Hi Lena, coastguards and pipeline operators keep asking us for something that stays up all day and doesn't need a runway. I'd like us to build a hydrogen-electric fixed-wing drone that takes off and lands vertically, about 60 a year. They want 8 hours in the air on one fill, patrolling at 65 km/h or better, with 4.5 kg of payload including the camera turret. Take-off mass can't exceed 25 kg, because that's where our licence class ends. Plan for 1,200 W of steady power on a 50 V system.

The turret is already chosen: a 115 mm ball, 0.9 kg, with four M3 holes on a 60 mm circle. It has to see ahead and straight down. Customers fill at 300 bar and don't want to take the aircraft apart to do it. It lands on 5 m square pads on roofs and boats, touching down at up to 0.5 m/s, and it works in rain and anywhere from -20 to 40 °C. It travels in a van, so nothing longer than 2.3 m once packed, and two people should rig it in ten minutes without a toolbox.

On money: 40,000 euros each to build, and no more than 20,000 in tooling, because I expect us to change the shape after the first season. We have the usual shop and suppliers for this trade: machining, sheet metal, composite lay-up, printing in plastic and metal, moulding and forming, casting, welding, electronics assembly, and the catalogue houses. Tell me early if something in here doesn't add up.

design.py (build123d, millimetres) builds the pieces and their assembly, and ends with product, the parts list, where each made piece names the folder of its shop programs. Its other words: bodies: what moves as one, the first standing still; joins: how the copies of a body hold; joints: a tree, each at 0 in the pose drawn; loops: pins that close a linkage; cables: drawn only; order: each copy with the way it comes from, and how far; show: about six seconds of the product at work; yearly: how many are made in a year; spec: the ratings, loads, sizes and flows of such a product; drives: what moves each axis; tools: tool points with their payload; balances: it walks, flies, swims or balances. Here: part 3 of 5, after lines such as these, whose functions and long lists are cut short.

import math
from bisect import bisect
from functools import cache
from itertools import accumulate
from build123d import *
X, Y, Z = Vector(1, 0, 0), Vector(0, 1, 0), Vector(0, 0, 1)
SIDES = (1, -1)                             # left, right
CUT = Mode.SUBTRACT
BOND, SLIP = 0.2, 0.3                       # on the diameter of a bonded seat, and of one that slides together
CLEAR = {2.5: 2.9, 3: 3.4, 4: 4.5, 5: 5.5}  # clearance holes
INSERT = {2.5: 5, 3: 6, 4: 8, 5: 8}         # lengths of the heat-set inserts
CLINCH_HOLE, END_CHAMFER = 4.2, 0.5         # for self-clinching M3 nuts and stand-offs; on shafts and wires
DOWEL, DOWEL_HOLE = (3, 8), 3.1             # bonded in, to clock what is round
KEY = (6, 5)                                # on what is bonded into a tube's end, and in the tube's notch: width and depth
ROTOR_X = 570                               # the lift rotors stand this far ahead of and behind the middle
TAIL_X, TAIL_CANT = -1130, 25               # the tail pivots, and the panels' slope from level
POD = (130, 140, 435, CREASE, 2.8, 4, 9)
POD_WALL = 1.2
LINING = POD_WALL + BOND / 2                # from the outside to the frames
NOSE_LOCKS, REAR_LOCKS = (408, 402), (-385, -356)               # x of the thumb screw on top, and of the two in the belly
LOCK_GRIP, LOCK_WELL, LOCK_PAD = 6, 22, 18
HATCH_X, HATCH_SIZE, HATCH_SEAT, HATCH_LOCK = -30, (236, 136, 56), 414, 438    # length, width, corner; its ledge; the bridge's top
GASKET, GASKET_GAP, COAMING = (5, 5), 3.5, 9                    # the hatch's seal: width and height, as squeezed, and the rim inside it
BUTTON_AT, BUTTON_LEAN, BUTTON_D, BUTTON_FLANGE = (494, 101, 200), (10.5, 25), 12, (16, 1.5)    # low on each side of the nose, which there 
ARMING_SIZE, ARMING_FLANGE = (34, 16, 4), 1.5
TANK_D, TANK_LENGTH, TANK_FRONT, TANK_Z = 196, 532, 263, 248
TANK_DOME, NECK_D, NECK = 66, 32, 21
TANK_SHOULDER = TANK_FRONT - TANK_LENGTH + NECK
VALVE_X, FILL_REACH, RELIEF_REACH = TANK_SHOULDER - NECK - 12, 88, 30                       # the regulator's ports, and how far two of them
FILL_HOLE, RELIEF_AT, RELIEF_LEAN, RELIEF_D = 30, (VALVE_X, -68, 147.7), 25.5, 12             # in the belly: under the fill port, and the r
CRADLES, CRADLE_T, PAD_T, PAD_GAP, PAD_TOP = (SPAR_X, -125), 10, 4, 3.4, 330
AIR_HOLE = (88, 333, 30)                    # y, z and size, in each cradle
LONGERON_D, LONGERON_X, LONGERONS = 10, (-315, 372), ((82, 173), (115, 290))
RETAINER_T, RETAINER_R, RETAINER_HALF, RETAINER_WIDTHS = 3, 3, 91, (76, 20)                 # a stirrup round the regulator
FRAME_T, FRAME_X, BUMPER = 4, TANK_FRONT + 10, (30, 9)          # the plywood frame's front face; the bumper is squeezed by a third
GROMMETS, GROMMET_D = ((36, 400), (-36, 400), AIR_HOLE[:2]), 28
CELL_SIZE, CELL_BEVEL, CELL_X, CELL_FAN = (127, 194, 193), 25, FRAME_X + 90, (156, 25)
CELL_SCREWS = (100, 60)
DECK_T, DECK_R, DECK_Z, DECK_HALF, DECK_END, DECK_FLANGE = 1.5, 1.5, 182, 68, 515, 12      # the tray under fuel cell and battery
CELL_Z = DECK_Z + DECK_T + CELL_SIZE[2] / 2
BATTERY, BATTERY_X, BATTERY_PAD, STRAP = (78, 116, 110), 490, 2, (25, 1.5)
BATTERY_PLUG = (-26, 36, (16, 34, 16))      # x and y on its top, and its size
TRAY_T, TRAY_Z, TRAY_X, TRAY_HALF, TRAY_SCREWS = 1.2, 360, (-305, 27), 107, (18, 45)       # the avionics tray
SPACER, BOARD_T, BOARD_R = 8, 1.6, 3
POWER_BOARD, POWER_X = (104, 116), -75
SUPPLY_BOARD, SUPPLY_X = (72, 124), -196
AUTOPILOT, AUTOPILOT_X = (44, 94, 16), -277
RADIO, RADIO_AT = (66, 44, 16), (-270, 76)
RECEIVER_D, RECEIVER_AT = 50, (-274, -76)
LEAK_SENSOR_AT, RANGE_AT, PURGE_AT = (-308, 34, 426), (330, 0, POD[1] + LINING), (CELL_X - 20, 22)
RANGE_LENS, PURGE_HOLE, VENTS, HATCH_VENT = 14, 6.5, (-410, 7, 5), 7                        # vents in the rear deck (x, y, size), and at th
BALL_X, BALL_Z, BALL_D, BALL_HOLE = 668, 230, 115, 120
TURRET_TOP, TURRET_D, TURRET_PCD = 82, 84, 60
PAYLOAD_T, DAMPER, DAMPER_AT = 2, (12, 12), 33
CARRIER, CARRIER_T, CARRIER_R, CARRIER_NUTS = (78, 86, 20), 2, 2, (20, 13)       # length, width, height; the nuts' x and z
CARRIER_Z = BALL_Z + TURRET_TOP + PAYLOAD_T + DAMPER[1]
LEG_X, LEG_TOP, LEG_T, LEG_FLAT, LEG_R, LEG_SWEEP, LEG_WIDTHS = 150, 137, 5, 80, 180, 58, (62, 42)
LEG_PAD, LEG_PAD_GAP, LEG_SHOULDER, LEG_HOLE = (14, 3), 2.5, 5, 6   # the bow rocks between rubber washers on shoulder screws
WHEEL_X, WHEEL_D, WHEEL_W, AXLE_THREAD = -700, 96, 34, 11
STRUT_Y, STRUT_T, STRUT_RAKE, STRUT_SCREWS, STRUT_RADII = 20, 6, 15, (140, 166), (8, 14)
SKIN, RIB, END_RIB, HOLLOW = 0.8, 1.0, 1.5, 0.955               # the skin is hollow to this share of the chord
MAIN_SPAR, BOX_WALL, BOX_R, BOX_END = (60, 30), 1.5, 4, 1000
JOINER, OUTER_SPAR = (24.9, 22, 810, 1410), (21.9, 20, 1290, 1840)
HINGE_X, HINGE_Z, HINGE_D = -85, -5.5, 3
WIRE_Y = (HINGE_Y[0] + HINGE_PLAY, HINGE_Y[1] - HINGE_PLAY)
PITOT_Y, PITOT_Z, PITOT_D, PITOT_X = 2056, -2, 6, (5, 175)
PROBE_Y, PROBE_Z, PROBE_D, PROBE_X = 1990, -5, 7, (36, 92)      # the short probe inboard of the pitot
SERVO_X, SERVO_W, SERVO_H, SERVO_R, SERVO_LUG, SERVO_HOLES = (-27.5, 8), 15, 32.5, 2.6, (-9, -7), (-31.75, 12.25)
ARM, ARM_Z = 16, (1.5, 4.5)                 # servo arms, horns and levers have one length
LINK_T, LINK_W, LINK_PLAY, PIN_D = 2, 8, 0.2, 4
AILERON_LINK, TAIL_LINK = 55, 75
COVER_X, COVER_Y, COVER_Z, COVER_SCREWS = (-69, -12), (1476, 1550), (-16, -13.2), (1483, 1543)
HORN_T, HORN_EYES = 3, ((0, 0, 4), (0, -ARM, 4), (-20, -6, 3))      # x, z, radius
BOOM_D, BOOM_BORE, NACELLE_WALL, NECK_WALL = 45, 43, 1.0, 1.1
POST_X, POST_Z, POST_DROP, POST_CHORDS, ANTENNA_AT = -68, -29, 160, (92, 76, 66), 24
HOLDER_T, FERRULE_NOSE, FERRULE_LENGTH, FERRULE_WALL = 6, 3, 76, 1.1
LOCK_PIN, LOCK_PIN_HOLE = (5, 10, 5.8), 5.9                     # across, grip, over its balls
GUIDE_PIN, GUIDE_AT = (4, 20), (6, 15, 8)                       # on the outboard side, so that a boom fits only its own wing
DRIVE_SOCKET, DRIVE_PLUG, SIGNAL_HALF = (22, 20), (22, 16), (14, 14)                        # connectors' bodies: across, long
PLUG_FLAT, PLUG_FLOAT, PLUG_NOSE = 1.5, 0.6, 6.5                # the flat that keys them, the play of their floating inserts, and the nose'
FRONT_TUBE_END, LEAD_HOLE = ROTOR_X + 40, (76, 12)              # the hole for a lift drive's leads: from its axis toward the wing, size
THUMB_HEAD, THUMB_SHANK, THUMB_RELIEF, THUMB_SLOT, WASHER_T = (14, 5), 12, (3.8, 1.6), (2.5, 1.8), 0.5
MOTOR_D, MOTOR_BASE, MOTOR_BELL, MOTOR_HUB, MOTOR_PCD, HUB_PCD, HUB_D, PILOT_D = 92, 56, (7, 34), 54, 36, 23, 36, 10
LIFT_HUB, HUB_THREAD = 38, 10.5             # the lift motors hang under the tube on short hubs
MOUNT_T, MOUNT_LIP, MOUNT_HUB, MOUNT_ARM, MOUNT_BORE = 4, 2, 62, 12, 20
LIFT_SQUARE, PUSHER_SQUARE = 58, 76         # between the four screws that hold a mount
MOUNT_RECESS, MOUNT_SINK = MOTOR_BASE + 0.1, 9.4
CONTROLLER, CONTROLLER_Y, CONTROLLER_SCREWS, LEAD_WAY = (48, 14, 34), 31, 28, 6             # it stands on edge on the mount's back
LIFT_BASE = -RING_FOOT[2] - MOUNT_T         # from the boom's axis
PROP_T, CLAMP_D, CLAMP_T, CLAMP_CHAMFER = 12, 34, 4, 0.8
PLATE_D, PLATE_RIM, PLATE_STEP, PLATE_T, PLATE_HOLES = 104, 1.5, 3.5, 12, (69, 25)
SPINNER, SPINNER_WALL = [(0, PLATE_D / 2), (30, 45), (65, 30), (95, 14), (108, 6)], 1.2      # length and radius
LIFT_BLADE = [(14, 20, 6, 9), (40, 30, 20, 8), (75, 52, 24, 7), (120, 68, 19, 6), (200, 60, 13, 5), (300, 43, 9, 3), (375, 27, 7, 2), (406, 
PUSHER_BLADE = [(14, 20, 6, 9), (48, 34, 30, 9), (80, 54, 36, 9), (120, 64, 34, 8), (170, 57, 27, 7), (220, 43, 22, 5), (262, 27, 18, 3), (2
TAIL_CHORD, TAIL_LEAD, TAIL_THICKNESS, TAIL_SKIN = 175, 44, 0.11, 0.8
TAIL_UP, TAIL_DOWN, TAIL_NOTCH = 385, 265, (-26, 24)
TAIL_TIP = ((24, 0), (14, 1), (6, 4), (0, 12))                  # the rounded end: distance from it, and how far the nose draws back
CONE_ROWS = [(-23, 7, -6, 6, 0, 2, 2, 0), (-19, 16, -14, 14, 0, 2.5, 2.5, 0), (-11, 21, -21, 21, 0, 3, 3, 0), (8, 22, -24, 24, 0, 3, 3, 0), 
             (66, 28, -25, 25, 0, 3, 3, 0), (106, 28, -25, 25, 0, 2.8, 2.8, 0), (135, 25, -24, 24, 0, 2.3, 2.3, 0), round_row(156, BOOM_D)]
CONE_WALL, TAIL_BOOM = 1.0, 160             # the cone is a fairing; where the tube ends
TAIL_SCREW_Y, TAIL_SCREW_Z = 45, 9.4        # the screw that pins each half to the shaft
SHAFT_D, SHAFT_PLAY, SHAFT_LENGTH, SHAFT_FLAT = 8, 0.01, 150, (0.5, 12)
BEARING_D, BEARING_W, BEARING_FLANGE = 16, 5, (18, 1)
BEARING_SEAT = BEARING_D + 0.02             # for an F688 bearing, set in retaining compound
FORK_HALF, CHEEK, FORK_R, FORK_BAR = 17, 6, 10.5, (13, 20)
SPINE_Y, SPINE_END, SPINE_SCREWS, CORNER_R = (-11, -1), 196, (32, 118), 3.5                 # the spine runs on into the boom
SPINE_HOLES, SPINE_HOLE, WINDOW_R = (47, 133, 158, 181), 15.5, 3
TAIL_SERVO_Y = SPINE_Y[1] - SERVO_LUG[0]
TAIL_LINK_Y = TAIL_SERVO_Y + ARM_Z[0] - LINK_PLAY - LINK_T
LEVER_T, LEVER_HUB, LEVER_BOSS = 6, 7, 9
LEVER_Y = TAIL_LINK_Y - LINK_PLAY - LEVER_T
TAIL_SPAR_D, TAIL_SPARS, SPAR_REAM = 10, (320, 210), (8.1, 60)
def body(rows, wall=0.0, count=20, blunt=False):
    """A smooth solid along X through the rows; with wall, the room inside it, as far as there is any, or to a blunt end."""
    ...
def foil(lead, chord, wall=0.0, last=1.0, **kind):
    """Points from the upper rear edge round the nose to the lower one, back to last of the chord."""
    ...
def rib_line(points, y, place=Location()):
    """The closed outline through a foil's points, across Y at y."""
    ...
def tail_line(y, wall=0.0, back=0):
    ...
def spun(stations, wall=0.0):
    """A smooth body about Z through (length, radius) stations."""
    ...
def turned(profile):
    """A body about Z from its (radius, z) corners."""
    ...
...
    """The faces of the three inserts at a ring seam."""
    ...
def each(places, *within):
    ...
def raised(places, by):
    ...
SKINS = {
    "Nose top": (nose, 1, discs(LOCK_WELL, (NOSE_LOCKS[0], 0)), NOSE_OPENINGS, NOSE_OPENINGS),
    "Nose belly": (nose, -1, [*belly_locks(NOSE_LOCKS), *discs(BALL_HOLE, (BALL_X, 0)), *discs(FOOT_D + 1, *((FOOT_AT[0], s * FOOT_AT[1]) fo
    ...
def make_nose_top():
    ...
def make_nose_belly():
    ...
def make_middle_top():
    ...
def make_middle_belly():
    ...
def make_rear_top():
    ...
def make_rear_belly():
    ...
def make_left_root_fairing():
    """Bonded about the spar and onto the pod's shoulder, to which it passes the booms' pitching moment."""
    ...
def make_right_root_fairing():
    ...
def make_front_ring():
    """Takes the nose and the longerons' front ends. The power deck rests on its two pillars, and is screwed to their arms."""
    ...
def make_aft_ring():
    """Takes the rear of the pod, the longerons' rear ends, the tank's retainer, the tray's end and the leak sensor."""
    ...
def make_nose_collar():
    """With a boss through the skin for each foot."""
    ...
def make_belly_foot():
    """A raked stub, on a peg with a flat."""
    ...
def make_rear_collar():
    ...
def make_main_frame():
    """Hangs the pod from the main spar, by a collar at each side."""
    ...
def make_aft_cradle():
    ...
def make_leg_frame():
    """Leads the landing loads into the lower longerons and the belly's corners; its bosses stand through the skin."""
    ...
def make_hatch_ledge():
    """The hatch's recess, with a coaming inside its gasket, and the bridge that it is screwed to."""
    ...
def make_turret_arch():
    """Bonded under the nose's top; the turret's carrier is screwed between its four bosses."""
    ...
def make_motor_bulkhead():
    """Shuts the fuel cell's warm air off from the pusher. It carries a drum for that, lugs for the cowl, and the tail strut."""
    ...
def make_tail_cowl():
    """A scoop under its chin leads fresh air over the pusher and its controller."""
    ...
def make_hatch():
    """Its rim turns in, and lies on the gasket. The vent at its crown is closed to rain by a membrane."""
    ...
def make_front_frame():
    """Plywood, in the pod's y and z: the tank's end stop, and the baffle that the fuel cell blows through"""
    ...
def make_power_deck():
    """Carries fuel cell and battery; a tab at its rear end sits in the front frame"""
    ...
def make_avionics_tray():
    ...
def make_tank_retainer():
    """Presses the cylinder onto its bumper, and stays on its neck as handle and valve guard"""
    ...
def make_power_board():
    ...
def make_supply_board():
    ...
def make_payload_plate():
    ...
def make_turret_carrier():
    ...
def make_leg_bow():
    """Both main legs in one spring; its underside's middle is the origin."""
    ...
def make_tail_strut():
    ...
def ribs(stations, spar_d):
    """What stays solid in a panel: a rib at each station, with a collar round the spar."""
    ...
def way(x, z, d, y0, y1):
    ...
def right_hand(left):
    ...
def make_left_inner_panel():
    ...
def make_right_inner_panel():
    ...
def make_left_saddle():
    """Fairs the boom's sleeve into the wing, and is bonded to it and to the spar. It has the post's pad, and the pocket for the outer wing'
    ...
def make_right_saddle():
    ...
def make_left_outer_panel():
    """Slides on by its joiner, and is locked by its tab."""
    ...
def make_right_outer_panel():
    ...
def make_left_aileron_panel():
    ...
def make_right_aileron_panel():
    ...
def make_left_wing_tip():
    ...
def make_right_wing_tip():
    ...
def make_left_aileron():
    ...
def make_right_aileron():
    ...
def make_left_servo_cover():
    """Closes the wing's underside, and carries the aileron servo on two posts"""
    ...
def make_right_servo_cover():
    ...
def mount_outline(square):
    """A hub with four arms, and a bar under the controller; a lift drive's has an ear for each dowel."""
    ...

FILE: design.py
def mount(square, hole):
    """Centres a motor in its recess, and spreads the heat of the controller on its back."""
    with BuildPart() as plate:
        with BuildSketch(Plane.XY.offset(-MOUNT_T)):
            add(mount_outline(square))
        extrude(amount=MOUNT_T + MOUNT_LIP)
        with Locations((0, 0, MOUNT_LIP)):
            CounterBoreHole(MOUNT_BORE / 2, MOUNT_RECESS / 2, MOUNT_LIP)
        for d, points in ((hole, corners(square, square)), (CLEAR[3], CONTROLLER_SPOTS), (LEAD_WAY, [(0, CONTROLLER_Y + 1.5)])):
            with Locations(points):
                Hole(d / 2)
        with Locations([on((x, y, -MOUNT_T), -Z) for x, y in ring_of(MOTOR_PCD)]):
            CounterSinkHole(CLEAR[4] / 2, MOUNT_SINK / 2, counter_sink_angle=90)
    return plate.part


def make_motor_mount():
    with BuildPart() as plate:
        add(mount(LIFT_SQUARE, 4))                                                          # M4
        with Locations(ring_of(LIFT_SQUARE, 2, 0)):
            Hole(DOWEL_HOLE / 2)
    return plate.part


def make_pusher_mount():
    """Its screws stand outside the motor, and are reached from behind once the cowl is off"""
    return mount(PUSHER_SQUARE, CLEAR[4])


def make_prop_clamp():
    with BuildPart() as clamp:
        Cylinder(CLAMP_D / 2, CLAMP_T, align=(Align.CENTER, Align.CENTER, Align.MIN))
        chamfer(clamp.edges().sort_by(Axis.Z)[-1], CLAMP_CHAMFER)
        Hole(2)                                                                             # M4, for the spinner
        with Locations(ring_of(HUB_PCD)):
            Hole(CLEAR[3] / 2)
    return clamp.part


def plate_profile():
    step = PLATE_D / 2 - SPINNER_WALL - 0.6
    return [(PLATE_D / 2, 0), (PLATE_D / 2, PLATE_RIM), (step, PLATE_RIM), (step, PLATE_STEP - 0.5), (step - 0.5, PLATE_STEP), (HUB_D / 2, PLATE_STEP), (HUB_D / 2, PLATE_T - 0.5), (HUB_D / 2 - 0.5, PLATE_T)]


def make_spinner_plate():
    with BuildPart() as plate:
        with BuildSketch(Plane.XZ):
            Polygon((PILOT_D / 2, 0), *plate_profile(), (PILOT_D / 2, PLATE_T), align=None)
        revolve(axis=Axis.Z)
        with Locations(ring_of(HUB_PCD)):
            Hole(CLEAR[3] / 2)
        with Locations(ring_of(PLATE_HOLES[0], 6, 0)):
            Hole(PLATE_HOLES[1] / 2)
    return plate.part


def make_spinner():
    with BuildPart() as room:
        add(spun(SPINNER, SPINNER_WALL))
        add([rod((0, 0, SPINNER_SEAT), Z, 12, 90), rod((0, 0, 96), Z, 40, 20)], mode=CUT)
    with BuildPart() as spinner:
        add(spun(SPINNER))
        add(room.part, mode=CUT)
        add(screw_hole(Pos(0, 0, SPINNER_SEAT + 8), 4, 7.8, 8, 90), mode=CUT)
        with BuildSketch(Plane.YZ.offset(30)):
            Polygon((-20, 0), (17, 0), (17, 15), (-8, 31), (-20, 31), align=None)
        blade_slot = extrude(amount=25, mode=Mode.PRIVATE)
        with PolarLocations(0, 2):
            add(blade_slot, mode=CUT)
    return spinner.part

# ==== Tails, about their pivots
@cache
def cone_shell():
    """A fairing in two halves, each screwed to the fork's spine."""
    end = CONE_ROWS[-1][0]
    with BuildPart() as room:
        add(body(CONE_ROWS, CONE_WALL, 24))
        split(bisect_by=Plane.YZ.offset(CONE_ROWS[1][0] + 2))
        add([seat * rod((0, 0, -6), Z, 9, 30) for seat in CONE_SEATS + LID_SEATS], mode=CUT)
        add([slab(about(sum(FORK_BAR) / 2, 2), (-30, 2), (s * FORK_R, s * 30)) for s in SIDES] + [slab((end - 1.5, end), about(0, 80), about(0, 80))], mode=CUT)
    with BuildPart() as cone:
        add(body(CONE_ROWS, count=24))
        add(room.part, mode=CUT)
        add([rod((0, -30, 0), Y, TAIL_SPAR_D + 1.5, 60), rod((end, 0, 0), -X, BOOM_D - 6, 2), *(screw_hole(seat, 3, 6.4, 6) for seat in CONE_SEATS + LID_SEATS)], mode=CUT)
    return cone.part


def make_tail_cone():
    with BuildPart() as cone:
        add(cone_shell())
        split(bisect_by=Plane.XY.offset(-SLIP / 2), keep=Keep.BOTTOM)
    return cone.part


def make_tail_lid():
    with BuildPart() as lid:
        add(cone_shell())
        split(bisect_by=Plane.XY.offset(SLIP / 2))
    return lid.part


@cache
def make_left_tail_plug():
    """Bonded into the tube's end, where its key sets the tail's slope; the fork's spine is bonded into its pocket"""
    start, d = CONE_ROWS[-1][0] + SLIP, BOOM_BORE - BOND
    with BuildPart() as room:
        add(rod((start, 0, 0), X, d - 2.4, SPINE_END))
        add([slab(ALL, about(y, 3), ALL) for y in SPINE_Y] + [slab(ALL, SPINE_Y, about(0, 2 * FORK_R + 3.2)), slab(ALL, (0, 30), about(0, 1.2))], mode=CUT)
    with BuildPart() as plug:
        add([rod((start, 0, 0), X, BOOM_D, TAIL_BOOM - start), peg((start, 0, 0), X, d, SPINE_END + 1.5 - start, 0.4)])
        add(Rot(-TAIL_CANT, 0, 0) * slab((TAIL_BOOM, TAIL_BOOM + KEY[1]), about(0, KEY[0]), (d / 2 - 1, BOOM_D / 2 - 0.3)))
        add([room.part, slab((start, SPINE_END), about(SPINE_MID, SPINE_Y[1] - SPINE_Y[0] + BOND), about(0, 2 * FORK_R + BOND)), rod((start, SPINE_MID, 0), X, 6, SPINE_END)], mode=CUT)
    return plug.part


def make_right_tail_plug():
    with BuildPart() as plug:
        mirror(make_left_tail_plug(), about=Plane.XY)
    return plug.part


@cache
def fork_outline():
    inner = FORK_HALF - CHEEK
    with BuildSketch() as plan:
        Polygon((-FORK_R, -FORK_HALF), (FORK_BAR[1], -FORK_HALF), (FORK_BAR[1], SPINE_Y[0]), (SPINE_END, SPINE_Y[0]), (SPINE_END, SPINE_Y[1]), (FORK_BAR[1], SPINE_Y[1]),
                (FORK_BAR[1], FORK_HALF), (-FORK_R, FORK_HALF), (-FORK_R, inner), (FORK_BAR[0], inner), (FORK_BAR[0], -inner), (-FORK_R, -inner), align=None)
        fillet([v for v in plan.vertices() if 0 < v.X < SPINE_END and abs(v.Y) < FORK_HALF], CORNER_R)
    return plan.sketch


def servo_window():
    """Its middle's x, its length and its height."""
    return TAIL_LINK - sum(SERVO_X) / 2, SERVO_X[1] - SERVO_X[0] + 0.4, SERVO_W + 0.4


def make_tail_fork():
    """Holds the tail's two bearings and its servo in line, and leads the tail's loads into the tube"""
    middle, length, height = servo_window()
    with BuildPart() as fork:
        with BuildSketch():
            add(fork_outline())
        extrude(amount=FORK_R, both=True)
        with BuildSketch(Plane.XZ):
            with Locations((middle, 0)):
                RectangleRounded(length, height, WINDOW_R)
        extrude(amount=FORK_HALF, both=True, mode=CUT)
        with Locations([(x, SPINE_MID) for x in SPINE_SCREWS]):
            Hole(1.5)                                                                       # M3
        with Locations(Plane.XZ):
            Hole(BEARING_SEAT / 2)
            with Locations([(x, 0) for x in SPINE_HOLES]):
                Hole(SPINE_HOLE / 2)
            with Locations([(TAIL_LINK - x, 0) for x in SERVO_HOLES]):
                Hole(1.25)                                                                  # M2.5
    return fork.part


def make_tail_shaft():
    with BuildPart() as shaft:
        Cylinder((SHAFT_D - SHAFT_PLAY) / 2, SHAFT_LENGTH)
        chamfer(shaft.edges().filter_by(GeomType.CIRCLE), END_CHAMFER)
        add(slab((-SHAFT_D, SHAFT_FLAT[0] - SHAFT_D / 2), ALL, about(LEVER_Y + LEVER_T / 2, SHAFT_FLAT[1])), mode=CUT)
        with Locations([on((0, 0, s * TAIL_SCREW_Y), Y) for s in SIDES]):
            Hole(1.5)                                                                       # M3
    return shaft.part


def make_tail_lever():
    with BuildPart() as lever:
        with BuildSketch() as plan:
            add(lobes((0, 0, LEVER_HUB), (0, -ARM, 4)))
            Rectangle(LEVER_BOSS, 7, align=(Align.MAX, Align.CENTER))
            fillet(plan.vertices().group_by(Axis.X)[0], 1)
            Circle(SHAFT_D / 2, mode=CUT)
            with Locations((0, -ARM)):
                Circle(1.5, mode=CUT)                                                       # M3
        extrude(amount=LEVER_T)
        with Locations(on((-LEVER_BOSS, 0, LEVER_T / 2), -X)):
            Hole(1.5, LEVER_BOSS)                                                           # M3, for the set screw
    return lever.part


def tail_half(length, spar):
    """Along +Y from the seam behind the boom. It serves on either side, so its screw's hole is countersunk in both faces."""
    back, half = TAIL_NOTCH
    with BuildPart() as room:
        add(Solid.make_loft([tail_line(END_RIB, TAIL_SKIN), *(tail_line(length - y, TAIL_SKIN + b / 20, b) for y, b in TAIL_TIP[:-1])], ruled=True))
        add([slab((back - END_RIB, 60), (0, half + END_RIB), about(0, 40)), rod((0, TAIL_SCREW_Y, -20), Z, 12, 40)], mode=CUT)
        add([way(0, 0, TAIL_SPAR_D + 2.4, half, TAIL_SCREW_Y), *ribs([spar - 6 - 100 * k for k in range(spar // 100)], TAIL_SPAR_D)], mode=CUT)
    with BuildPart() as panel:
        add(Solid.make_loft([tail_line(0), *(tail_line(length - y, back=b) for y, b in TAIL_TIP)], ruled=True))
        add(room.part, mode=CUT)
        add(slab((back, 60), (0, half), about(0, 40)), mode=CUT)
        add([bore((0, half, 0), Y, TAIL_SPAR_D + BOND, spar - half), way(-48, 0, 8 + BOND, 0, spar), way(-80, 0, 6, 5, spar), way(22, 0, 9, half + 5, spar)], mode=CUT)
        add([sunk_hole(on((0, TAIL_SCREW_Y, s * TAIL_SCREW_Z), Z * s), 3, TAIL_SCREW_Z) for s in SIDES], mode=CUT)
    return panel.part


def make_upper_tail():
    with BuildPart() as panel:
        add(tail_half(TAIL_UP, TAIL_SPARS[0]))
    return panel.part


def make_lower_tail():
    with BuildPart() as panel:
        mirror(tail_half(TAIL_DOWN, TAIL_SPARS[1]), about=Plane.XZ)
        add([way(-48, 0, 11, -END_RIB, 0), peg((-48, 0, 0), Y, 8, 5)])                      # clocks it to the upper half
        add(way(-48, 0, 5, -5, 5), mode=CUT)
    return panel.part


# ==== Bought parts
HEADS = {"ISO4762": {2.5: (4.5, 2.5, 2), 3: (5.5, 3, 2.5), 4: (7, 4, 3)}, "ISO7380": {3: (5.7, 1.65, 2), 4: (7.6, 2.2, 2.5)},
         "ISO10642": {3: (6.72, 1.86, 2), 4: (8.96, 2.48, 2.5)}, "ISO4026": {3: (3, 0, 1.5)}}      # across, high, key
STANDARD = {"Motor screw": ("ISO10642", 4, 10), "Mount screw": ("ISO4762", 4, 14), "Controller screw": ("ISO7380", 3, 12), "Rotor screw": ("ISO4762", 3, 25),
            "Pusher screw": ("ISO4762", 3, 35), "Spinner screw": ("ISO4762", 4, 12), "Strut screw": ("ISO7380", 4, 14), "Tip screw": ("ISO10642", 3, 10),
            "Deck screw": ("ISO7380", 4, 10), "Cell screw": ("ISO7380", 3, 8), "Tray screw": ("ISO7380", 3, 8), "Board screw": ("ISO7380", 3, 6),
            "Turret screw": ("ISO7380", 3, 8), "Damper screw": ("ISO7380", 3, 6), "Carrier screw": ("ISO7380", 3, 10), "Cowl screw": ("ISO7380", 3, 10),
            "Cone screw": ("ISO7380", 3, 12), "Cover screw": ("ISO10642", 3, 8), "Servo screw": ("ISO4762", 2.5, 8), "Set screw": ("ISO4026", 3, 5), "Tail screw": ("ISO10642", 3, 16)}


@cache
def make_screw(standard, d, length):
    across, high, key = HEADS[standard][d]
    r, head = d / 2, across / 2
    top, crown = {"ISO4762": (high, [(r, 0), (head, 0), (head, 0.9 * high), (0.9 * head, high)]),
                  "ISO7380": (high, [(r, 0), (head, 0), (head, 0.15 * high), (0.9 * head, 0.4 * high), (0.45 * head, high)]),
                  "ISO10642": (0, [(r, -high), (head, 0)]), "ISO4026": (0, [(r, 0)])}[standard]
    with BuildPart() as screw:
        add(turned([(0, -length), (0.38 * d, -length), (r, 0.12 * d - length), *crown, (0, top)]))
        with BuildSketch(Plane.XY.offset(top)):
            RegularPolygon(key / 2, 6, major_radius=False)
        extrude(amount=-0.4 * d, mode=CUT)
    return screw.part


def tube(outside, inside, length, start=0):
    with BuildPart() as piece:
        with BuildSketch(Plane.XY.offset(start)):
            Circle(outside / 2)
            Circle(inside / 2, mode=CUT)
        extrude(amount=length)
    return piece.part


def make_insert(d):
    return tube(d + 1, d, INSERT[d], -INSERT[d])


def make_spar(outside, inside, y0, y1):
    return tube(outside, inside, y1 - y0)


def make_main_spar():
    with BuildPart() as box:
        with BuildSketch():
            RectangleRounded(*MAIN_SPAR, BOX_R)
        extrude(amount=BOX_END, both=True)
        chamfer([edge for face in box.faces().filter_by(Axis.Z) for edge in face.edges()], END_CHAMFER)
        with BuildSketch():
            RectangleRounded(*(size - 2 * BOX_WALL for size in MAIN_SPAR), BOX_R - BOX_WALL)
        extrude(amount=BOX_END, both=True, mode=CUT)
    return box.part


def boom_tube(k, end):
    """The front (0) or the rear (1) tube about the boom's axis, as its supplier cuts, notches and drills it in one setting."""
    socket, rotor = SOCKETS[k], SIDES[k] * ROTOR_X
    with BuildPart() as boom:
        add(socket * tube(BOOM_D, BOOM_BORE, abs(end - socket.position.X) - FERRULE_NOSE, FERRULE_NOSE))
        add([socket * slab((0, -BOOM_D), about(0, KEY[0] + 0.1), (0, FERRULE_NOSE + KEY[1] + BOND)), socket * BOOM_LOCK * rod((0, 0, 0), -Z, CLEAR[5], 10), BOOM_PINS[k] * rod((0, 0, 0), -Z, LOCK_PIN_HOLE, 10)], mode=CUT)
        add([*(rod((x, 0, 0), -Z, DOWEL_HOLE, BOOM_D) for x in about(rotor, LIFT_SQUARE)), rod((rotor - SIDES[k] * LEAD_HOLE[0], 0, 0), -Y, LEAD_HOLE[1], BOOM_D)], mode=CUT)
    return boom.part


def make_front_boom_tube():
    return boom_tube(0, FRONT_TUBE_END)


def make_rear_boom_tube():
    end = TAIL_X + TAIL_BOOM
    with BuildPart() as boom:
        add(boom_tube(1, end))
        add(slab((end, end + KEY[1] + BOND), about(0, KEY[0] + 0.1), (0, BOOM_D)), mode=CUT)
    return boom.part


def tail_spar(reach):
    """Its root is reamed to slide on the shaft, and drilled for the screw."""
    start = FORK_HALF + BEARING_FLANGE[1]
    with BuildPart() as spar:
        add(tube(TAIL_SPAR_D, SHAFT_D, reach - start))
        add([rod((0, 0, 0), Z, *SPAR_REAM), rod((-TAIL_SPAR_D, 0, TAIL_SCREW_Y - start), X, DOWEL_HOLE, 2 * TAIL_SPAR_D)], mode=CUT)
    return spar.part


def make_dowel(d, length):
    with BuildPart() as pin:
        Cylinder(d / 2, length, align=(Align.CENTER, Align.CENTER, Align.MIN))
        chamfer(pin.edges().filter_by(GeomType.CIRCLE), d / 10)
    return pin.part


def make_lock_pin():
    """Its head bears at z = 0; two balls stand out behind its grip until the button is pressed."""
    d, grip, over = LOCK_PIN
    with BuildPart() as pin:
        add(turned([(0, -grip - 5), (d / 2 - 0.5, -grip - 5), (d / 2, -grip - 4.5), (d / 2, 0), (4.5, 0), (4.5, 7), (6, 8), (6, 10), (2.5, 10), (2.5, 13), (0, 13)]))
        with Locations([(s * (over / 2 - 1), 0, -grip - 1) for s in SIDES]):
            Sphere(1, rotation=(0, 90, 0))
    return pin.part


def make_leg_screw():
    """A shoulder screw with a wide head: M4 below its shoulder's end at z = 0."""
    shoulder = LEG_T + 2 * LEG_PAD_GAP
    with BuildPart() as screw:
        add(turned([(0, -7), (2, -7), (2, 0), (LEG_SHOULDER / 2, 0), (LEG_SHOULDER / 2, shoulder), (6, shoulder), (6, shoulder + 1.5), (4, shoulder + 3), (0, shoulder + 3)]))
        with BuildSketch(Plane.XY.offset(shoulder + 3)):
            RegularPolygon(1.5, 6, major_radius=False)
        extrude(amount=-2.2, mode=CUT)
    return screw.part


def make_clinch_nut():
    with BuildPart() as nut:
        add(turned([(1.5, -0.9), (2.1, -0.9), (2.1, 0), (3.15, 0), (3.15, 1.5), (1.5, 1.5)]))
    return nut.part


def make_link_screw():
    """A shoulder screw: M3 below its shoulder's end at z = 0."""
    shoulder = LINK_T + 2 * LINK_PLAY
    with BuildPart() as screw:
        add(turned([(0, -3), (1.5, -3), (1.5, 0), (PIN_D / 2 - 0.02, 0), (PIN_D / 2 - 0.02, shoulder), (3, shoulder), (3, shoulder + 2), (0, shoulder + 2)]))
        with BuildSketch(Plane.XY.offset(shoulder + 2)):
            RegularPolygon(1, 6, major_radius=False)
        extrude(amount=-1.5, mode=CUT)
    return screw.part


def make_axle():
    """ISO 7379: M6 below its shoulder's end at z = 0."""
    with BuildPart() as screw:
        add(turned([(0, -AXLE_THREAD), (3, -AXLE_THREAD), (3, 0), (3.98, 0), (3.98, 40), (6.5, 40), (6.5, 45.5), (0, 45.5)]))
        with BuildSketch(Plane.XY.offset(45.5)):
            RegularPolygon(2, 6, major_radius=False)
        extrude(amount=-3.5, mode=CUT)
    return screw.part


def make_axle_nut():
    """ISO 4035 M6."""
    with BuildPart() as nut:
        with BuildSketch():
            RegularPolygon(5, 6, major_radius=False)
            Circle(3, mode=CUT)
        extrude(amount=3)
        add(turned([(0, 0), (5, 0), (5.8, 0.62), (5.8, 2.38), (5, 3), (0, 3)]), mode=Mode.INTERSECT)
    return nut.part


def make_wave_washer():
    """DIN 137, pressed flat."""
    return tube(10, 5.3, WASHER_T)


def make_wheel():
    with BuildPart() as wheel:
        with BuildSketch(Plane.XZ):
            with Locations((WHEEL_D / 2 - 13, 0)):
                RectangleRounded(26, WHEEL_W, 12)
            Polygon((4.05, -19.8), (8, -19.8), (10, -9), (26, -9), (26, 9), (10, 9), (8, 19.8), (4.05, 19.8), align=None)
        revolve(axis=Axis.Z)
    return wheel.part


def make_bearing_outer():
    flange, t = BEARING_FLANGE
    with BuildPart() as ring:
        add(turned([(5.35, t - BEARING_W), (BEARING_D / 2, t - BEARING_W), (BEARING_D / 2, 0), (flange / 2, 0), (flange / 2, t), (5.35, t)]))
    return ring.part


def make_bearing_inner():
    return tube(10.6, SHAFT_D, BEARING_W, BEARING_FLANGE[1] - BEARING_W)


def make_stator():
    """Base, bearing tube and the wound teeth of an outrunner."""
    with BuildPart() as stator:
        add(turned([(7.55, 0), (MOTOR_BASE / 2, 0), (MOTOR_BASE / 2, 8), (24, 9), (24, 11), (32, 11), (32, 26), (7.55, 26)]))
        with BuildSketch(Plane.XY.offset(12)):
            with PolarLocations(36.3, 24):
                Rectangle(10, 6)
        extrude(amount=13)
        with Locations([on((x, y, 0), -Z) for x, y in ring_of(MOTOR_PCD)]):
            Hole(2, 8)
    return stator.part


def bell(hub, pilot):
    """The magnet ring on its spoked bell, with shaft and propeller hub."""
    (low, top), r = MOTOR_BELL, MOTOR_D / 2
    with BuildPart() as rotor:
        add(turned([(0, 1), (7.5, 1), (7.5, 26.3), (14, 26.3), (14, top - 4), (r - 4, top - 4), (r - 4, low), (r, low), (r, top - 3), (r - 3, top), (HUB_D / 2, top),
                    (HUB_D / 2, hub), (PILOT_D / 2 - 0.02, hub), (PILOT_D / 2 - 0.02, hub + pilot), (0, hub + pilot)]))
        with Locations((0, 0, top)), PolarLocations(30.5, 8):
            Hole(8.5, 5)
        with Locations([(x, y, hub) for x, y in ring_of(HUB_PCD)]):
            Hole(1.5, HUB_THREAD)
    return rotor.part


def make_lift_bell():
    return bell(LIFT_HUB, 8)


def make_pusher_bell():
    return bell(MOTOR_HUB, PLATE_T + 8)


def make_controller():
    """On its edge, with its fins outward."""
    length, width, height = CONTROLLER
    with BuildPart() as box:
        add(unit(CONTROLLER, 2))
        with Locations((0, -width / 2, height / 2 + 4)), GridLocations(5, 0, 8, 1):
            Box(2.5, 5, height - 12, mode=CUT)
        with Locations([on((x, 0, 0), -Z) for x in about(0, CONTROLLER_SCREWS)]):
            Hole(1.5, 8)
    return box.part


@cache
def propeller(rows):
    """Two blades along X that turn anticlockwise about Z, and pull toward -Z."""
    lines = [rib_line(foil(0.42 * chord, chord, ratio=thick / chord, cambered=False), 0, Pos(r, 0, PROP_T / 2) * Rot(-angle, 0, 0) * Rot(0, 0, 90)) for r, chord, angle, thick in rows]
    with BuildPart() as prop:
        Cylinder(HUB_D / 2, PROP_T, align=(Align.CENTER, Align.CENTER, Align.MIN))
        with PolarLocations(0, 2):
            add(Solid.make_loft(lines))
        Hole(PILOT_D / 2)
        with Locations(ring_of(HUB_PCD)):
            Hole(CLEAR[3] / 2)
    return prop.part


def make_clockwise_rotor():
    return propeller(tuple(LIFT_BLADE))


def make_anticlockwise_rotor():
    return right_hand(make_clockwise_rotor())


def make_pusher_propeller():
    return propeller(tuple(PUSHER_BLADE))


def make_servo_case():
    with BuildPart() as case:
        with Locations((sum(SERVO_X) / 2, 0, -SERVO_H)):
            add(unit((SERVO_X[1] - SERVO_X[0], SERVO_W, SERVO_H), SERVO_R))
        add(slab((SERVO_HOLES[0] - 3.25, SERVO_HOLES[1] + 3.25), about(0, SERVO_W), SERVO_LUG))
        Hole(3.02, 6)
        with Locations([(x, 0) for x in SERVO_HOLES]):
            Hole(CLEAR[2.5] / 2)
    return case.part


def make_servo_arm():
    with BuildPart() as arm:
        with BuildSketch(Plane.XY.offset(ARM_Z[0])):
            add(lobes((0, 0, 5), (0, ARM, 3.5)))
            with Locations((0, ARM)):
                Circle(1.5, mode=CUT)
        extrude(amount=ARM_Z[1] - ARM_Z[0])
        add(rod((0, 0, -5.9), Z, 6, 5.9 + ARM_Z[0]))
    return arm.part


def make_cylinder():
    """Along Z from the shoulder of its neck: an aluminium liner in a carbon wrap."""
    r, length = TANK_D / 2, TANK_LENGTH - NECK
    with BuildPart() as tank:
        for wall, mode in ((0, Mode.ADD), (5, CUT)):
            with BuildSketch(Plane.XZ):
                with Locations((0, 4 + TANK_DOME), (0, length - TANK_DOME)):
                    Ellipse(r - wall, TANK_DOME - wall)
                with Locations((0, (4 + length) / 2)):
                    Rectangle(2 * (r - wall), length - 4 - 2 * TANK_DOME)
                split(bisect_by=Plane.YZ)
            revolve(axis=Axis.Z, mode=mode)
        add([rod((0, 0, 0), Z, 50, 13), rod((0, 0, 0), -Z, NECK_D, NECK), rod((0, 0, length - 4), Z, 30, 4)])
        add(rod((0, 0, -NECK), Z, 18, NECK + 14), mode=CUT)
    return tank.part


def make_regulator():
    """Stem, body, diaphragm cover, outlet to the left, sensors and valve above, the relief valves' port to the right, the fill port below."""
    with BuildPart() as regulator:
        add(turned([(0, 16), (9, 16), (9, 0), (20, 0), (20, -22), (33, -26), (33, -34), (14, -42), (0, -42)]))
        add([rod((0, 0, -12), way, d, length) for way, d, length in ((X, 12, 38), (Y, 14, 46), (-X, 12, RELIEF_REACH), (-Y, 14, FILL_REACH))])
    return regulator.part


def make_relief_outlet():
    """A union whose neck stands in through the belly; its flange lies under z = 0."""
    with BuildPart() as union:
        add(turned([(3, -1.5), (8, -1.5), (9, 0), (RELIEF_D / 2, 0), (RELIEF_D / 2, RELIEF_D), (3, RELIEF_D)]))
    return union.part


def make_fill_cap():
    """A blind grommet; the skin lies in its groove, from z = 0 up."""
    r, t = FILL_HOLE / 2, POD_WALL + 0.1
    with BuildPart() as cap:
        add(turned([(0, -1.5), (r + 2, -1.5), (r + 2, 0), (r, 0), (r, t), (r + 1, t), (r, t + 2), (r - 2, t + 2), (r - 2, 0), (0, 0)]))
    return cap.part


def make_button():
    """Its flange lies on z = 0."""
    (flange, t), r = BUTTON_FLANGE, BUTTON_D / 2
    with BuildPart() as button:
        add(turned([(0, -16), (r, -16), (r, 0), (flange / 2, 0), (flange / 2 - 0.7, t), (4.5, t), (4.5, t + 0.8), (0, t + 0.8)]))
    return button.part


def make_vent_membrane():
    with BuildPart() as membrane:
        Cylinder(HATCH_VENT / 2 + 3, 0.3, align=(Align.CENTER, Align.CENTER, Align.MIN))
    return membrane.part


def make_hatch_gasket():
    (length, width, corner), (wide, high) = HATCH_SIZE, GASKET
    with BuildPart() as gasket:
        with BuildSketch():
            RectangleRounded(length - 1, width - 1, corner - 0.5)
            offset(amount=-wide, mode=CUT)
        extrude(amount=high)
    return gasket.part


def make_cradle_pad():
    with BuildPart() as pad:
        add(tube(TANK_D + 2 * PAD_GAP, TANK_D + 2 * (PAD_GAP - PAD_T), CRADLE_T, -CRADLE_T / 2))
        add(slab(ALL, (PAD_TOP - TANK_Z, 200), ALL), mode=CUT)
    return pad.part


def make_bumper():
    with BuildPart() as bumper:
        Cylinder(BUMPER[0] / 2, BUMPER[1], align=(Align.CENTER, Align.CENTER, Align.MIN))
    return bumper.part


def make_grommet():
    r, t = GROMMET_D / 2, FRAME_T
    with BuildPart() as ring:
        add(turned([(r - 2, -1.5), (r + 2, -1.5), (r + 2, 0), (r, 0), (r, t), (r + 2, t), (r + 2, t + 1.5), (r - 2, t + 1.5)]))
    return ring.part


def make_fuel_cell():
    """About its middle: the air filter in front, the fan behind, the ribbed end plate on top."""
    length, width, height = CELL_SIZE
    with BuildPart() as cell:
        with BuildSketch(Plane.YZ) as face:
            Rectangle(width, height)
            chamfer(face.vertices(), CELL_BEVEL)
        extrude(amount=length / 2, both=True)
        add(rod((-length / 2, 0, 0), -X, *CELL_FAN))
        add(rod((-length / 2 - 6, 0, 0), -X, CELL_FAN[0] - 10, CELL_FAN[1]), mode=CUT)
        add(rod((-length / 2, 0, 0), -X, 50, CELL_FAN[1] - 4))
        add(rod((-length / 2, AIR_HOLE[0], AIR_HOLE[1] - CELL_Z), -X, 10, 10))             # inlet for a 6 mm hose
        with Locations((length / 2, 0, 0)), Locations(Plane.YZ), GridLocations(0, 16, 1, 9):
            Box(150, 10, 6, mode=CUT)
        with Locations((0, 0, height / 2)), GridLocations(29, 33, 4, 4):
            Box(26, 30, 8, mode=CUT)
        with Locations([on((x, y, -height / 2), -Z) for x, y in corners(*CELL_SCREWS)]):
            Hole(1.5, 8)
    return cell.part


def unit(size, r=3):
    """A boxed unit that stands on z = 0."""
    with BuildPart() as box:
        with BuildSketch():
            RectangleRounded(size[0], size[1], r)
        extrude(amount=size[2])
    return box.part


def make_battery():
    with BuildPart() as pack:
        add(unit(BATTERY, 6))
        with Locations((*BATTERY_PLUG[:2], BATTERY[2])):
            add(unit(BATTERY_PLUG[2]))
    return pack.part


def make_battery_pad():
    return unit((2 * (DECK_END - BATTERY_X), BATTERY[1] - 4, BATTERY_PAD), 6)


def make_battery_strap():
    (width, t), girth = STRAP, BATTERY[2] + BATTERY_PAD + DECK_T
    with BuildPart() as strap:
        with BuildSketch(Plane.YZ):
            with Locations((0, girth / 2 - DECK_T)):
                RectangleRounded(BATTERY[1] + 2 * t, girth + 2 * t, t)
                Rectangle(BATTERY[1], girth, mode=CUT)
        extrude(amount=width / 2, both=True)
    return strap.part


def make_autopilot():
    """The carrier with its sockets, and the damped cube of inertial sensors."""
    with BuildPart() as pilot:
        add(unit(AUTOPILOT))
        with Locations((0, 0, AUTOPILOT[2])):
            add(unit((38, 38, 15), 5))
        with Locations((0, 0, AUTOPILOT[2])), GridLocations(18, 62, 2, 2):
            Box(12, 5, 8, mode=CUT)
    return pilot.part


def make_receiver():
    with BuildPart() as puck:
        Cylinder(RECEIVER_D / 2, 16, align=(Align.CENTER, Align.CENTER, Align.MIN))
        fillet(puck.edges().sort_by(Axis.Z)[-1], 6)
    return puck.part


def make_range_sensor():
    with BuildPart() as sensor:
        add([unit((40, 22, 16)), rod((0, 0, 0), -Z, RANGE_LENS, LINING)])
    return sensor.part


def make_arming_socket():
    with BuildPart() as socket:
        with BuildSketch():
            RectangleRounded(*ARMING_SIZE)
        extrude(amount=-20)
        add(unit((ARMING_SIZE[0] + 8, ARMING_SIZE[1] + 5, ARMING_FLANGE), 4))
        add(slab(about(0, 29.1), about(0, 12.1), (ARMING_FLANGE - 12, ARMING_FLANGE)), mode=CUT)
    return socket.part


def make_arming_plug():
    with BuildPart() as plug:
        add([unit((36, 15, 14)), slab(about(0, 29), about(0, 12), (-11.5, 0))])
    return plug.part


def socket(d, length):
    """A connector's fixed half; its face is z = 0. Its contacts float, and follow the plug's nose."""
    with BuildPart() as half:
        add([Rot(180, 0, 0) * keyed(d, length)])
        add([Rot(180, 0, 0) * keyed(0.55 * d, PLUG_NOSE + 0.5, PLUG_FLOAT)], mode=CUT)
    return half.part


def connector_plug(d, length):
    with BuildPart() as plug:
        add([keyed(d, length), Rot(180, 0, 0) * keyed(0.55 * d, PLUG_NOSE)])
        chamfer(plug.faces().sort_by(Axis.Z)[0].edges(), 1)
    return plug.part


def make_drive_socket():
    return socket(*DRIVE_SOCKET)


def make_drive_plug():
    return connector_plug(*DRIVE_PLUG)


def make_signal_socket():
    return socket(*SIGNAL_HALF)


def make_signal_plug():
    return connector_plug(*SIGNAL_HALF)


def make_antenna():
    with BuildPart() as antenna:
        add(peg((0, 0, 5), -Z, 10, 135, 2))
    return antenna.part


def make_pitot():
    length = PITOT_X[1] - PITOT_X[0]
    with BuildPart() as probe:
        add(peg((0, 0, 0), Z, PITOT_D, length, 1.5))
        add(rod((0, 0, length), -Z, 2, 20), mode=CUT)
    return probe.part


def make_air_probe():
    with BuildPart() as probe:
        add(peg((0, 0, 0), Z, PROBE_D, PROBE_X[1] - PROBE_X[0]))
    return probe.part


def make_turret_base():
    with BuildPart() as base:
        add(turned([(15.05, BALL_D / 2 + 0.5), (TURRET_D / 2, BALL_D / 2 + 0.5), (TURRET_D / 2, TURRET_TOP), (0, TURRET_TOP), (0, 72), (15.05, 72)]))
        with Locations([(x, y, TURRET_TOP) for x, y in ring_of(TURRET_PCD, start=0)]):
            Hole(1.5, 8)
    return base.part


def make_turret_yoke():
    r = BALL_D / 2
    with BuildPart() as yoke:
        Sphere(r)
        add(turned([(0, 12), (r - 3, 12), (r - 3, r - 9), (TURRET_D / 2, r), (15, r), (15, 71.9), (0, 71.9)]))
        add([slab(about(0, 130), about(0, 76), (-70, 36)), rod((0, -38, 0), Y, BALL_D - 3, 76), rod((0, -46, 0), Y, 20.1, 92)], mode=CUT)
    return yoke.part


def make_turret_ball():
    """With a day camera's window and a thermal one's, facing ahead."""
    r = BALL_D / 2 - 2
    with BuildPart() as ball:
        Sphere(r, rotation=(90, 0, 0))
        Box(2 * r, 75.4, 2 * r, mode=Mode.INTERSECT)
        add(rod((0, -45.9, 0), Y, 20, 91.8))
        add([slab((47, 70), ALL, ALL), rod((43, -10, -3), X, 28, 10), rod((43, 16, -3), X, 18, 10)], mode=CUT)
    return ball.part


def make_damper():
    d, height = DAMPER
    with BuildPart() as damper:
        add(turned([(1.5, 0), (d / 2, 0), (d / 2, 2), (d / 2 - 1.2, height / 2), (d / 2, height - 2), (d / 2, height), (1.5, height), (1.5, height - 5), (0, height - 5), (0, 5), (1.5, 5)]))
    return damper.part


# ==== Where each copy stands
def across(y, x=0, z=0):
    """Left and right, about the spar, with z running outboard."""
    return [WING * on((x, s * y, z), Y * s, X) for s in SIDES]


BOOM_ROOTS = each(BOOMS, *SOCKETS)
SERVOS = [*each([WING], *WING_SERVOS), *each(TAILS, TAIL_SERVO)]                            # left aileron, right aileron, left tail, right tail
TANK = on((TANK_SHOULDER, 0, TANK_Z), X, Y)
FRAME = on((FRAME_X - FRAME_T, 0, 0), X, Y)
RELIEF = Pos(*RELIEF_AT) * Rot(-RELIEF_LEAN, 0, 0)
BUTTONS = [Pos(BUTTON_AT[0], s * BUTTON_AT[1], BUTTON_AT[2]) * Rot(-s * (90 + BUTTON_LEAN[1]), BUTTON_LEAN[0], 0) for s in SIDES]
TRAY_TOP, DECK_TOP = TRAY_Z + TRAY_T, DECK_Z + DECK_T
COVER_SEATS = [WING * on((COVER_MID, s * y, COVER_Z[1]), -Z) for s in SIDES for y in COVER_SCREWS]
LINK_Y = HORN_Y + HORN_T + LINK_PLAY
DAMPERS = [BALL * Pos(x, y, TURRET_TOP + PAYLOAD_T) for x, y in corners(2 * DAMPER_AT, 2 * DAMPER_AT)]
BEARINGS = each(TAILS, *(on((0, s * FORK_HALF, 0), Y * s, Z) for s in SIDES))
SEAM_LOCKS = [*seam_locks(*NOSE_LOCKS), *seam_locks(*REAR_LOCKS), *HATCH_SEATS]
# Nose 1-3, rear shell 4-6, hatch 7, tank 8-9, booms 10-13, outer wings 14-15
FIELD_LOCKS = [*raised(SEAM_LOCKS, LOCK_GRIP), *raised(RETAINER_SEATS, RETAINER_T), *each(BOOM_ROOTS, BOOM_LOCK), *raised(each([WING], *WING_LOCKS), LOCK_GRIP)]
FRAMES = ["Main frame", "Aft cradle", "Aft ring", "Leg frame", "Front ring", "Hatch ledge", "Nose collar", "Turret arch", "Rear collar", "Motor bulkhead"]

PLACES = {
    **{name: [HERE] for name in (*SKINS, *FRAMES, "Tail cowl", "Hatch")},
    **{f"{side} {name}": [WING] for side in ("Left", "Right") for name in ("root fairing", "inner panel", "saddle", "outer panel", "aileron panel", "wing tip", "aileron", "servo cover")},
    "Hatch gasket": [Pos(HATCH_X, 0, HATCH_SEAT)],
    "Vent membrane": [VENT_SEAT],
    "Belly foot": FOOT_SEATS,
    "Push button": BUTTONS,
    "Front frame": [FRAME],
    "Longeron": [on((LONGERON_X[0], s * y, z), X) for y, z in LONGERONS for s in SIDES],
    "Grommet": [FRAME * Pos(*at) for at in GROMMETS],
    "Tank bumper": [on((FRAME_X - FRAME_T, 0, TANK_Z), -X)],
    "Cradle pad": [on((x, 0, TANK_Z), X, Y) for x in CRADLES],
    "Hydrogen cylinder": [TANK],
    "Regulator": [TANK * Pos(0, 0, -NECK)],
    "Relief outlet": [RELIEF],
    "Fill cap": [Pos(VALVE_X, 0, POD[1])],
    "Tank retainer": [on((TANK_SHOULDER, 0, TANK_Z), -X, Z)],
    "Power deck": [Pos(0, 0, DECK_Z)],
    "Fuel cell": [Pos(CELL_X, 0, CELL_Z)],
    "Battery pad": [Pos(BATTERY_X, 0, DECK_TOP)],
    "Battery": [Pos(BATTERY_X, 0, DECK_TOP + BATTERY_PAD)],
    "Battery strap": [Pos(BATTERY_X, 0, DECK_TOP)],
    "Avionics tray": [Pos(0, 0, TRAY_Z)],
    "Stand-off": [Pos(x, y, TRAY_Z) for x, y in BOARD_SPOTS],
    "Power board": [Pos(POWER_X, 0, BOARD_Z)],
    "Supply board": [Pos(SUPPLY_X, 0, BOARD_Z)],
    "Autopilot": [Pos(AUTOPILOT_X, 0, TRAY_TOP)],
    "Radio": [Pos(*RADIO_AT, TRAY_TOP)],
    "Satellite receiver": [Pos(*RECEIVER_AT, TRAY_TOP)],
    "Leak sensor": [on(LEAK_SENSOR_AT, -Z, X)],
    "Range sensor": [Pos(*RANGE_AT)],
    "Arming socket": [ARMING_FACE],
    "Arming plug": raised([ARMING_FACE], ARMING_FLANGE),
    **{name: [BALL] for name in ("Turret base", "Turret yoke", "Turret ball")},
    "Payload plate": [BALL * Pos(0, 0, TURRET_TOP)],
    "Damper": DAMPERS,
    "Turret carrier": [Pos(BALL_X, 0, CARRIER_Z)],
    "Clinch nut": each(CARRIER_SEATS, on((0, 0, -CARRIER_T), -Z)),
    "Leg bow": [Pos(LEG_X, 0, LEG_TOP - LEG_T)],
    "Leg pad": each(LEG_SEATS, *(Pos(0, 0, z + (LEG_PAD_GAP - LEG_PAD[1]) / 2) for z in (0, LEG_PAD_GAP + LEG_T))),
    "Tail strut": [STRUT],
    "Wheel axle": [STRUT * on((0, 0, 0), -Z)],
    "Axle nut": [STRUT * Pos(0, 0, STRUT_T)],
    "Tail wheel": [STRUT * Pos(0, 0, -STRUT_Y)],
    "Main spar": across(0)[:1],
    "Joiner socket": across(JOINER[2]),
    "Wing joiner": across(JOINER[2]),
    "Outer spar": across(OUTER_SPAR[2]),
    **{name: [*each([WING], *WING_PLUGS), NOSE_PLUG] for name in ("Signal socket", "Signal plug")},
    "Hinge wire": across(WIRE_Y[0], HINGE_X, HINGE_Z),
    "Aileron horn": [WING * on((HINGE_X, s * (HORN_Y + HORN_T / 2) + HORN_T / 2, HINGE_Z), -Y, X) for s in SIDES],
    "Aileron link": across(LINK_Y, HINGE_X, HINGE_Z - ARM),
    "Pitot": [WING * on((PITOT_X[0], PITOT_Y, PITOT_Z), X)],
    "Air probe": [WING * on((PROBE_X[0], PROBE_Y, PROBE_Z), X)],
    "Post": each(BOOMS, Pos(POST_X, 0, POST_Z)),
    "Antenna": each(BOOMS, Pos(POST_X + ANTENNA_AT, 0, POST_Z)),
    **{name: BOOMS for name in ("Boom sleeve", "Front boom tube", "Rear boom tube")},
    "Left socket holder": BOOM_ROOTS[:2],
    "Right socket holder": BOOM_ROOTS[2:],
    "Boom ferrule": BOOM_ROOTS,
    **{name: [*each(BOOM_ROOTS, BOOM_PLUG), REAR_PLUG] for name in ("Drive socket", "Drive plug")},
    "Guide pin": [boom * socket * Pos(GUIDE_AT[0], s * GUIDE_AT[1], GUIDE_AT[2] - GUIDE_PIN[1]) for s, boom in zip(SIDES, BOOMS) for socket in SOCKETS],
    "Lock pin": each(BOOMS, *BOOM_PINS),
    # Socket holders 1-4, drive rings 5-12
    "Dowel": [*each(BOOM_ROOTS, HOLDER_DOWEL), *each(NACELLES, *(Pos(x, 0, LIFT_BASE + 0.5) for x in about(0, LIFT_SQUARE)))],
    "Drive ring": each(NACELLES, *RINGS),
    "Front nacelle": NACELLES[0::2],
    "Boom spike": NACELLES[0::2],
    "Rear nacelle": NACELLES[1::2],
    "Motor mount": DRIVES[:4],
    "Pusher mount": DRIVES[4:],
    "Motor controller": each(DRIVES, on((0, CONTROLLER_Y, -MOUNT_T), -Z, X)),
    "Lift stator": DRIVES[:4],
    "Lift bell": ROTORS[:4],
    "Pusher stator": DRIVES[4:],
    "Pusher bell": [PUSHER],
    "Clockwise rotor": [PROPS[0], PROPS[3]],
    "Anticlockwise rotor": PROPS[1:3],
    "Pusher propeller": PROPS[4:],
    "Propeller clamp": raised(PROPS, PROP_T),
    "Spinner plate": raised([PUSHER], MOTOR_HUB),
    "Spinner": raised([PUSHER], MOTOR_HUB + PLATE_RIM),
    **{name: TAILS for name in ("Tail cone", "Tail lid", "Tail fork", "Upper tail", "Lower tail")},
    "Left tail plug": TAILS[:1],
    "Right tail plug": TAILS[1:],
    "Tail shaft": each(TAILS, on((0, 0, 0), Y, X)),
    "Tail lever": each(TAILS, on((0, LEVER_Y, 0), Y, X)),
    "Tail link": each(TAILS, on((0, TAIL_LINK_Y, ARM), Y, X)),
    "Bearing outer ring": BEARINGS,
    "Bearing inner ring": BEARINGS,
    "Upper tail spar": raised(BEARINGS[0::2], BEARING_FLANGE[1]),
    "Lower tail spar": raised(BEARINGS[1::2], BEARING_FLANGE[1]),
    "Servo case": SERVOS,
    "Servo arm": [servo * Rot(0, 0, 180 * (k == 1)) for k, servo in enumerate(SERVOS)],
    # For each servo: the screw in its arm, then the one in the horn or lever
    "Link screw": [*(across(LINK_Y - LINK_PLAY, x, HINGE_Z - ARM)[k] for k in range(2) for x in (SERVO_AXIS, HINGE_X)),
                   *each(TAILS, on((TAIL_LINK, TAIL_SERVO_Y + ARM_Z[0], ARM), -Y), on((0, LEVER_Y + LEVER_T, ARM), Y))],
    "Wave washer": FIELD_LOCKS,
    "Thumb screw": raised(FIELD_LOCKS, WASHER_T),
    "Insert M5": [*SEAM_LOCKS, *RETAINER_SEATS, *each([WING], *WING_LOCKS), *each(BOOM_ROOTS, BOOM_INSERT)],
    "Insert M4": [*LEG_SEATS, *DECK_SEATS, *STRUT_SEATS, *DRUM_SEATS],
    "Insert M3": [*TRAY_SEATS, *COWL_SEATS, *COVER_SEATS, *each([WING], *TIP_SEATS)],
    "Insert M2.5": each(SERVOS[:2], *(Pos(x, 0, SERVO_LUG[0]) for x in SERVO_HOLES)),
    "Motor screw": each(DRIVES, *(on((x, y, 0.2 - MOUNT_T), -Z) for x, y in ring_of(MOTOR_PCD))),
    "Mount screw": [*each(NACELLES, *MOUNT_SEATS), *raised(DRUM_SEATS, MOUNT_T + MOUNT_LIP)],
    "Controller screw": each(DRIVES, *(Pos(x, y, MOUNT_LIP) for x, y in CONTROLLER_SPOTS)),
    "Rotor screw": each(PROPS[:4], *(Pos(x, y, PROP_T + CLAMP_T) for x, y in ring_of(HUB_PCD))),
    "Pusher screw": each(PROPS[4:], *(Pos(x, y, PROP_T + CLAMP_T) for x, y in ring_of(HUB_PCD))),
    "Spinner screw": raised(PROPS[4:], PROP_T + CLAMP_T + 8),
    "Leg screw": LEG_SEATS,
    "Strut screw": raised(STRUT_SEATS, STRUT_T),
    "Deck screw": raised(DECK_SEATS, DECK_T),
    "Cell screw": [on((CELL_X + x, y, DECK_Z), -Z) for x, y in corners(*CELL_SCREWS)],
    "Tray screw": raised(TRAY_SEATS, TRAY_T),
    "Board screw": [Pos(x, y, BOARD_Z + BOARD_T) for x, y in BOARD_SPOTS],
    "Turret screw": [BALL * Pos(x, y, TURRET_TOP + PAYLOAD_T) for x, y in ring_of(TURRET_PCD, start=0)],
    "Damper screw": [*each(DAMPERS, on((0, 0, -PAYLOAD_T), -Z)), *raised(DAMPERS, DAMPER[1] + CARRIER_T)],
    "Carrier screw": raised(CARRIER_SEATS, 6),
    "Cowl screw": raised(COWL_SEATS, 4),
    "Cone screw": each(TAILS, *CONE_SEATS, *LID_SEATS),
    "Cover screw": raised(COVER_SEATS, COVER_Z[1] - COVER_Z[0]),
    "Servo screw": each(SERVOS, *(Pos(x, 0, SERVO_LUG[1]) for x in SERVO_HOLES)),
    "Set screw": each(TAILS, on((SHAFT_FLAT[0] - SHAFT_D / 2 - STANDARD["Set screw"][2], LEVER_Y + LEVER_T / 2, 0), -X)),
    "Tail screw": [tail * on((0, y, s * TAIL_SCREW_Z), Z * s) for s, tail in zip(SIDES, TAILS) for y in (TAIL_SCREW_Y, -TAIL_SCREW_Y)],
    "Tip screw": raised(each([WING], *TIP_SEATS), TIP_GRIP),
}


def placed(name, shape=None):
    shape = shape or make_screw(*STANDARD[name])
    return [place * shape for place in PLACES[name]]


if __name__ == "__main__":
    assembly = Compound(children=[
        *placed("Nose top", make_nose_top()),  # Nose top
        *placed("Nose belly", make_nose_belly()),  # Nose belly
        *placed("Middle top", make_middle_top()),  # Middle top
        *placed("Middle belly", make_middle_belly()),  # Middle belly
        *placed("Rear top", make_rear_top()),  # Rear top
        *placed("Rear belly", make_rear_belly()),  # Rear belly
        *placed("Main frame", make_main_frame()),  # Main frame
        *placed("Aft cradle", make_aft_cradle()),  # Aft cradle
        *placed("Aft ring", make_aft_ring()),  # Aft ring
        *placed("Leg frame", make_leg_frame()),  # Leg frame
        *placed("Front ring", make_front_ring()),  # Front ring
        *placed("Hatch ledge", make_hatch_ledge()),  # Hatch ledge
        *placed("Nose collar", make_nose_collar()),  # Nose collar
        *placed("Turret arch", make_turret_arch()),  # Turret arch
        *placed("Rear collar", make_rear_collar()),  # Rear collar
        *placed("Motor bulkhead", make_motor_bulkhead()),  # Motor bulkhead
        *placed("Tail cowl", make_tail_cowl()),  # Tail cowl
        *placed("Hatch", make_hatch()),  # Hatch
        *placed("Hatch gasket", make_hatch_gasket()),  # Hatch gasket
        *placed("Vent membrane", make_vent_membrane()),  # Vent membrane
        *placed("Belly foot", make_belly_foot()),  # Belly foot
        *placed("Push button", make_button()),  # Push button
        *placed("Left root fairing", make_left_root_fairing()),  # Left root fairing
        *placed("Left inner panel", make_left_inner_panel()),  # Left inner panel
        *placed("Left saddle", make_left_saddle()),  # Left saddle
        *placed("Left outer panel", make_left_outer_panel()),  # Left outer panel
        *placed("Left aileron panel", make_left_aileron_panel()),  # Left aileron panel
        *placed("Left wing tip", make_left_wing_tip()),  # Left wing tip
        *placed("Left aileron", make_left_aileron()),  # Left aileron
        *placed("Left servo cover", make_left_servo_cover()),  # Left servo cover
        *placed("Right root fairing", make_right_root_fairing()),  # Right root fairing
        *placed("Right inner panel", make_right_inner_panel()),  # Right inner panel
        *placed("Right saddle", make_right_saddle()),  # Right saddle
        *placed("Right outer panel", make_right_outer_panel()),  # Right outer panel
        *placed("Right aileron panel", make_right_aileron_panel()),  # Right aileron panel
        *placed("Right wing tip", make_right_wing_tip()),  # Right wing tip
        *placed("Right aileron", make_right_aileron()),  # Right aileron
        *placed("Right servo cover", make_right_servo_cover()),  # Right servo cover
        *placed("Front frame", make_front_frame()),  # Front frame
        *placed("Longeron", tube(LONGERON_D, LONGERON_D - 2, LONGERON_X[1] - LONGERON_X[0])),  # Longeron
        *placed("Grommet", make_grommet()),  # Grommet
        *placed("Tank bumper", make_bumper()),  # Tank bumper
        *placed("Cradle pad", make_cradle_pad()),  # Cradle pad
        *placed("Hydrogen cylinder", make_cylinder()),  # Hydrogen cylinder
        *placed("Regulator", make_regulator()),  # Regulator
        *placed("Relief outlet", make_relief_outlet()),  # Relief outlet
        *placed("Fill cap", make_fill_cap()),  # Fill cap
        *placed("Tank retainer", make_tank_retainer()),  # Tank retainer
        *placed("Power deck", make_power_deck()),  # Power deck
        *placed("Fuel cell", make_fuel_cell()),  # Fuel cell
        *placed("Battery pad", make_battery_pad()),  # Battery pad
        *placed("Battery", make_battery()),  # Battery
        *placed("Battery strap", make_battery_strap()),  # Battery strap
        *placed("Avionics tray", make_avionics_tray()),  # Avionics tray
        *placed("Stand-off", tube(4.2, 3, SPACER)),  # Stand-off
        *placed("Power board", make_power_board()),  # Power board
        *placed("Supply board", make_supply_board()),  # Supply board
        *placed("Autopilot", make_autopilot()),  # Autopilot
        *placed("Radio", unit(RADIO)),  # Radio
        *placed("Satellite receiver", make_receiver()),  # Satellite receiver
        *placed("Leak sensor", unit((26, 18, 11))),  # Leak sensor
        *placed("Range sensor", make_range_sensor()),  # Range sensor
        *placed("Arming socket", make_arming_socket()),  # Arming socket
        *placed("Arming plug", make_arming_plug()),  # Arming plug
        *placed("Turret base", make_turret_base()),  # Turret base
        *placed("Turret yoke", make_turret_yoke()),  # Turret yoke
        *placed("Turret ball", make_turret_ball()),  # Turret ball
        *placed("Payload plate", make_payload_plate()),  # Payload plate
        *placed("Damper", make_damper()),  # Damper
        *placed("Turret carrier", make_turret_carrier()),  # Turret carrier
        *placed("Clinch nut", make_clinch_nut()),  # Clinch nut
        *placed("Leg bow", make_leg_bow()),  # Leg bow
        *placed("Leg pad", tube(LEG_PAD[0], LEG_SHOULDER, LEG_PAD[1])),  # Leg pad
        *placed("Tail strut", make_tail_strut()),  # Tail strut
        *placed("Wheel axle", make_axle()),  # Wheel axle
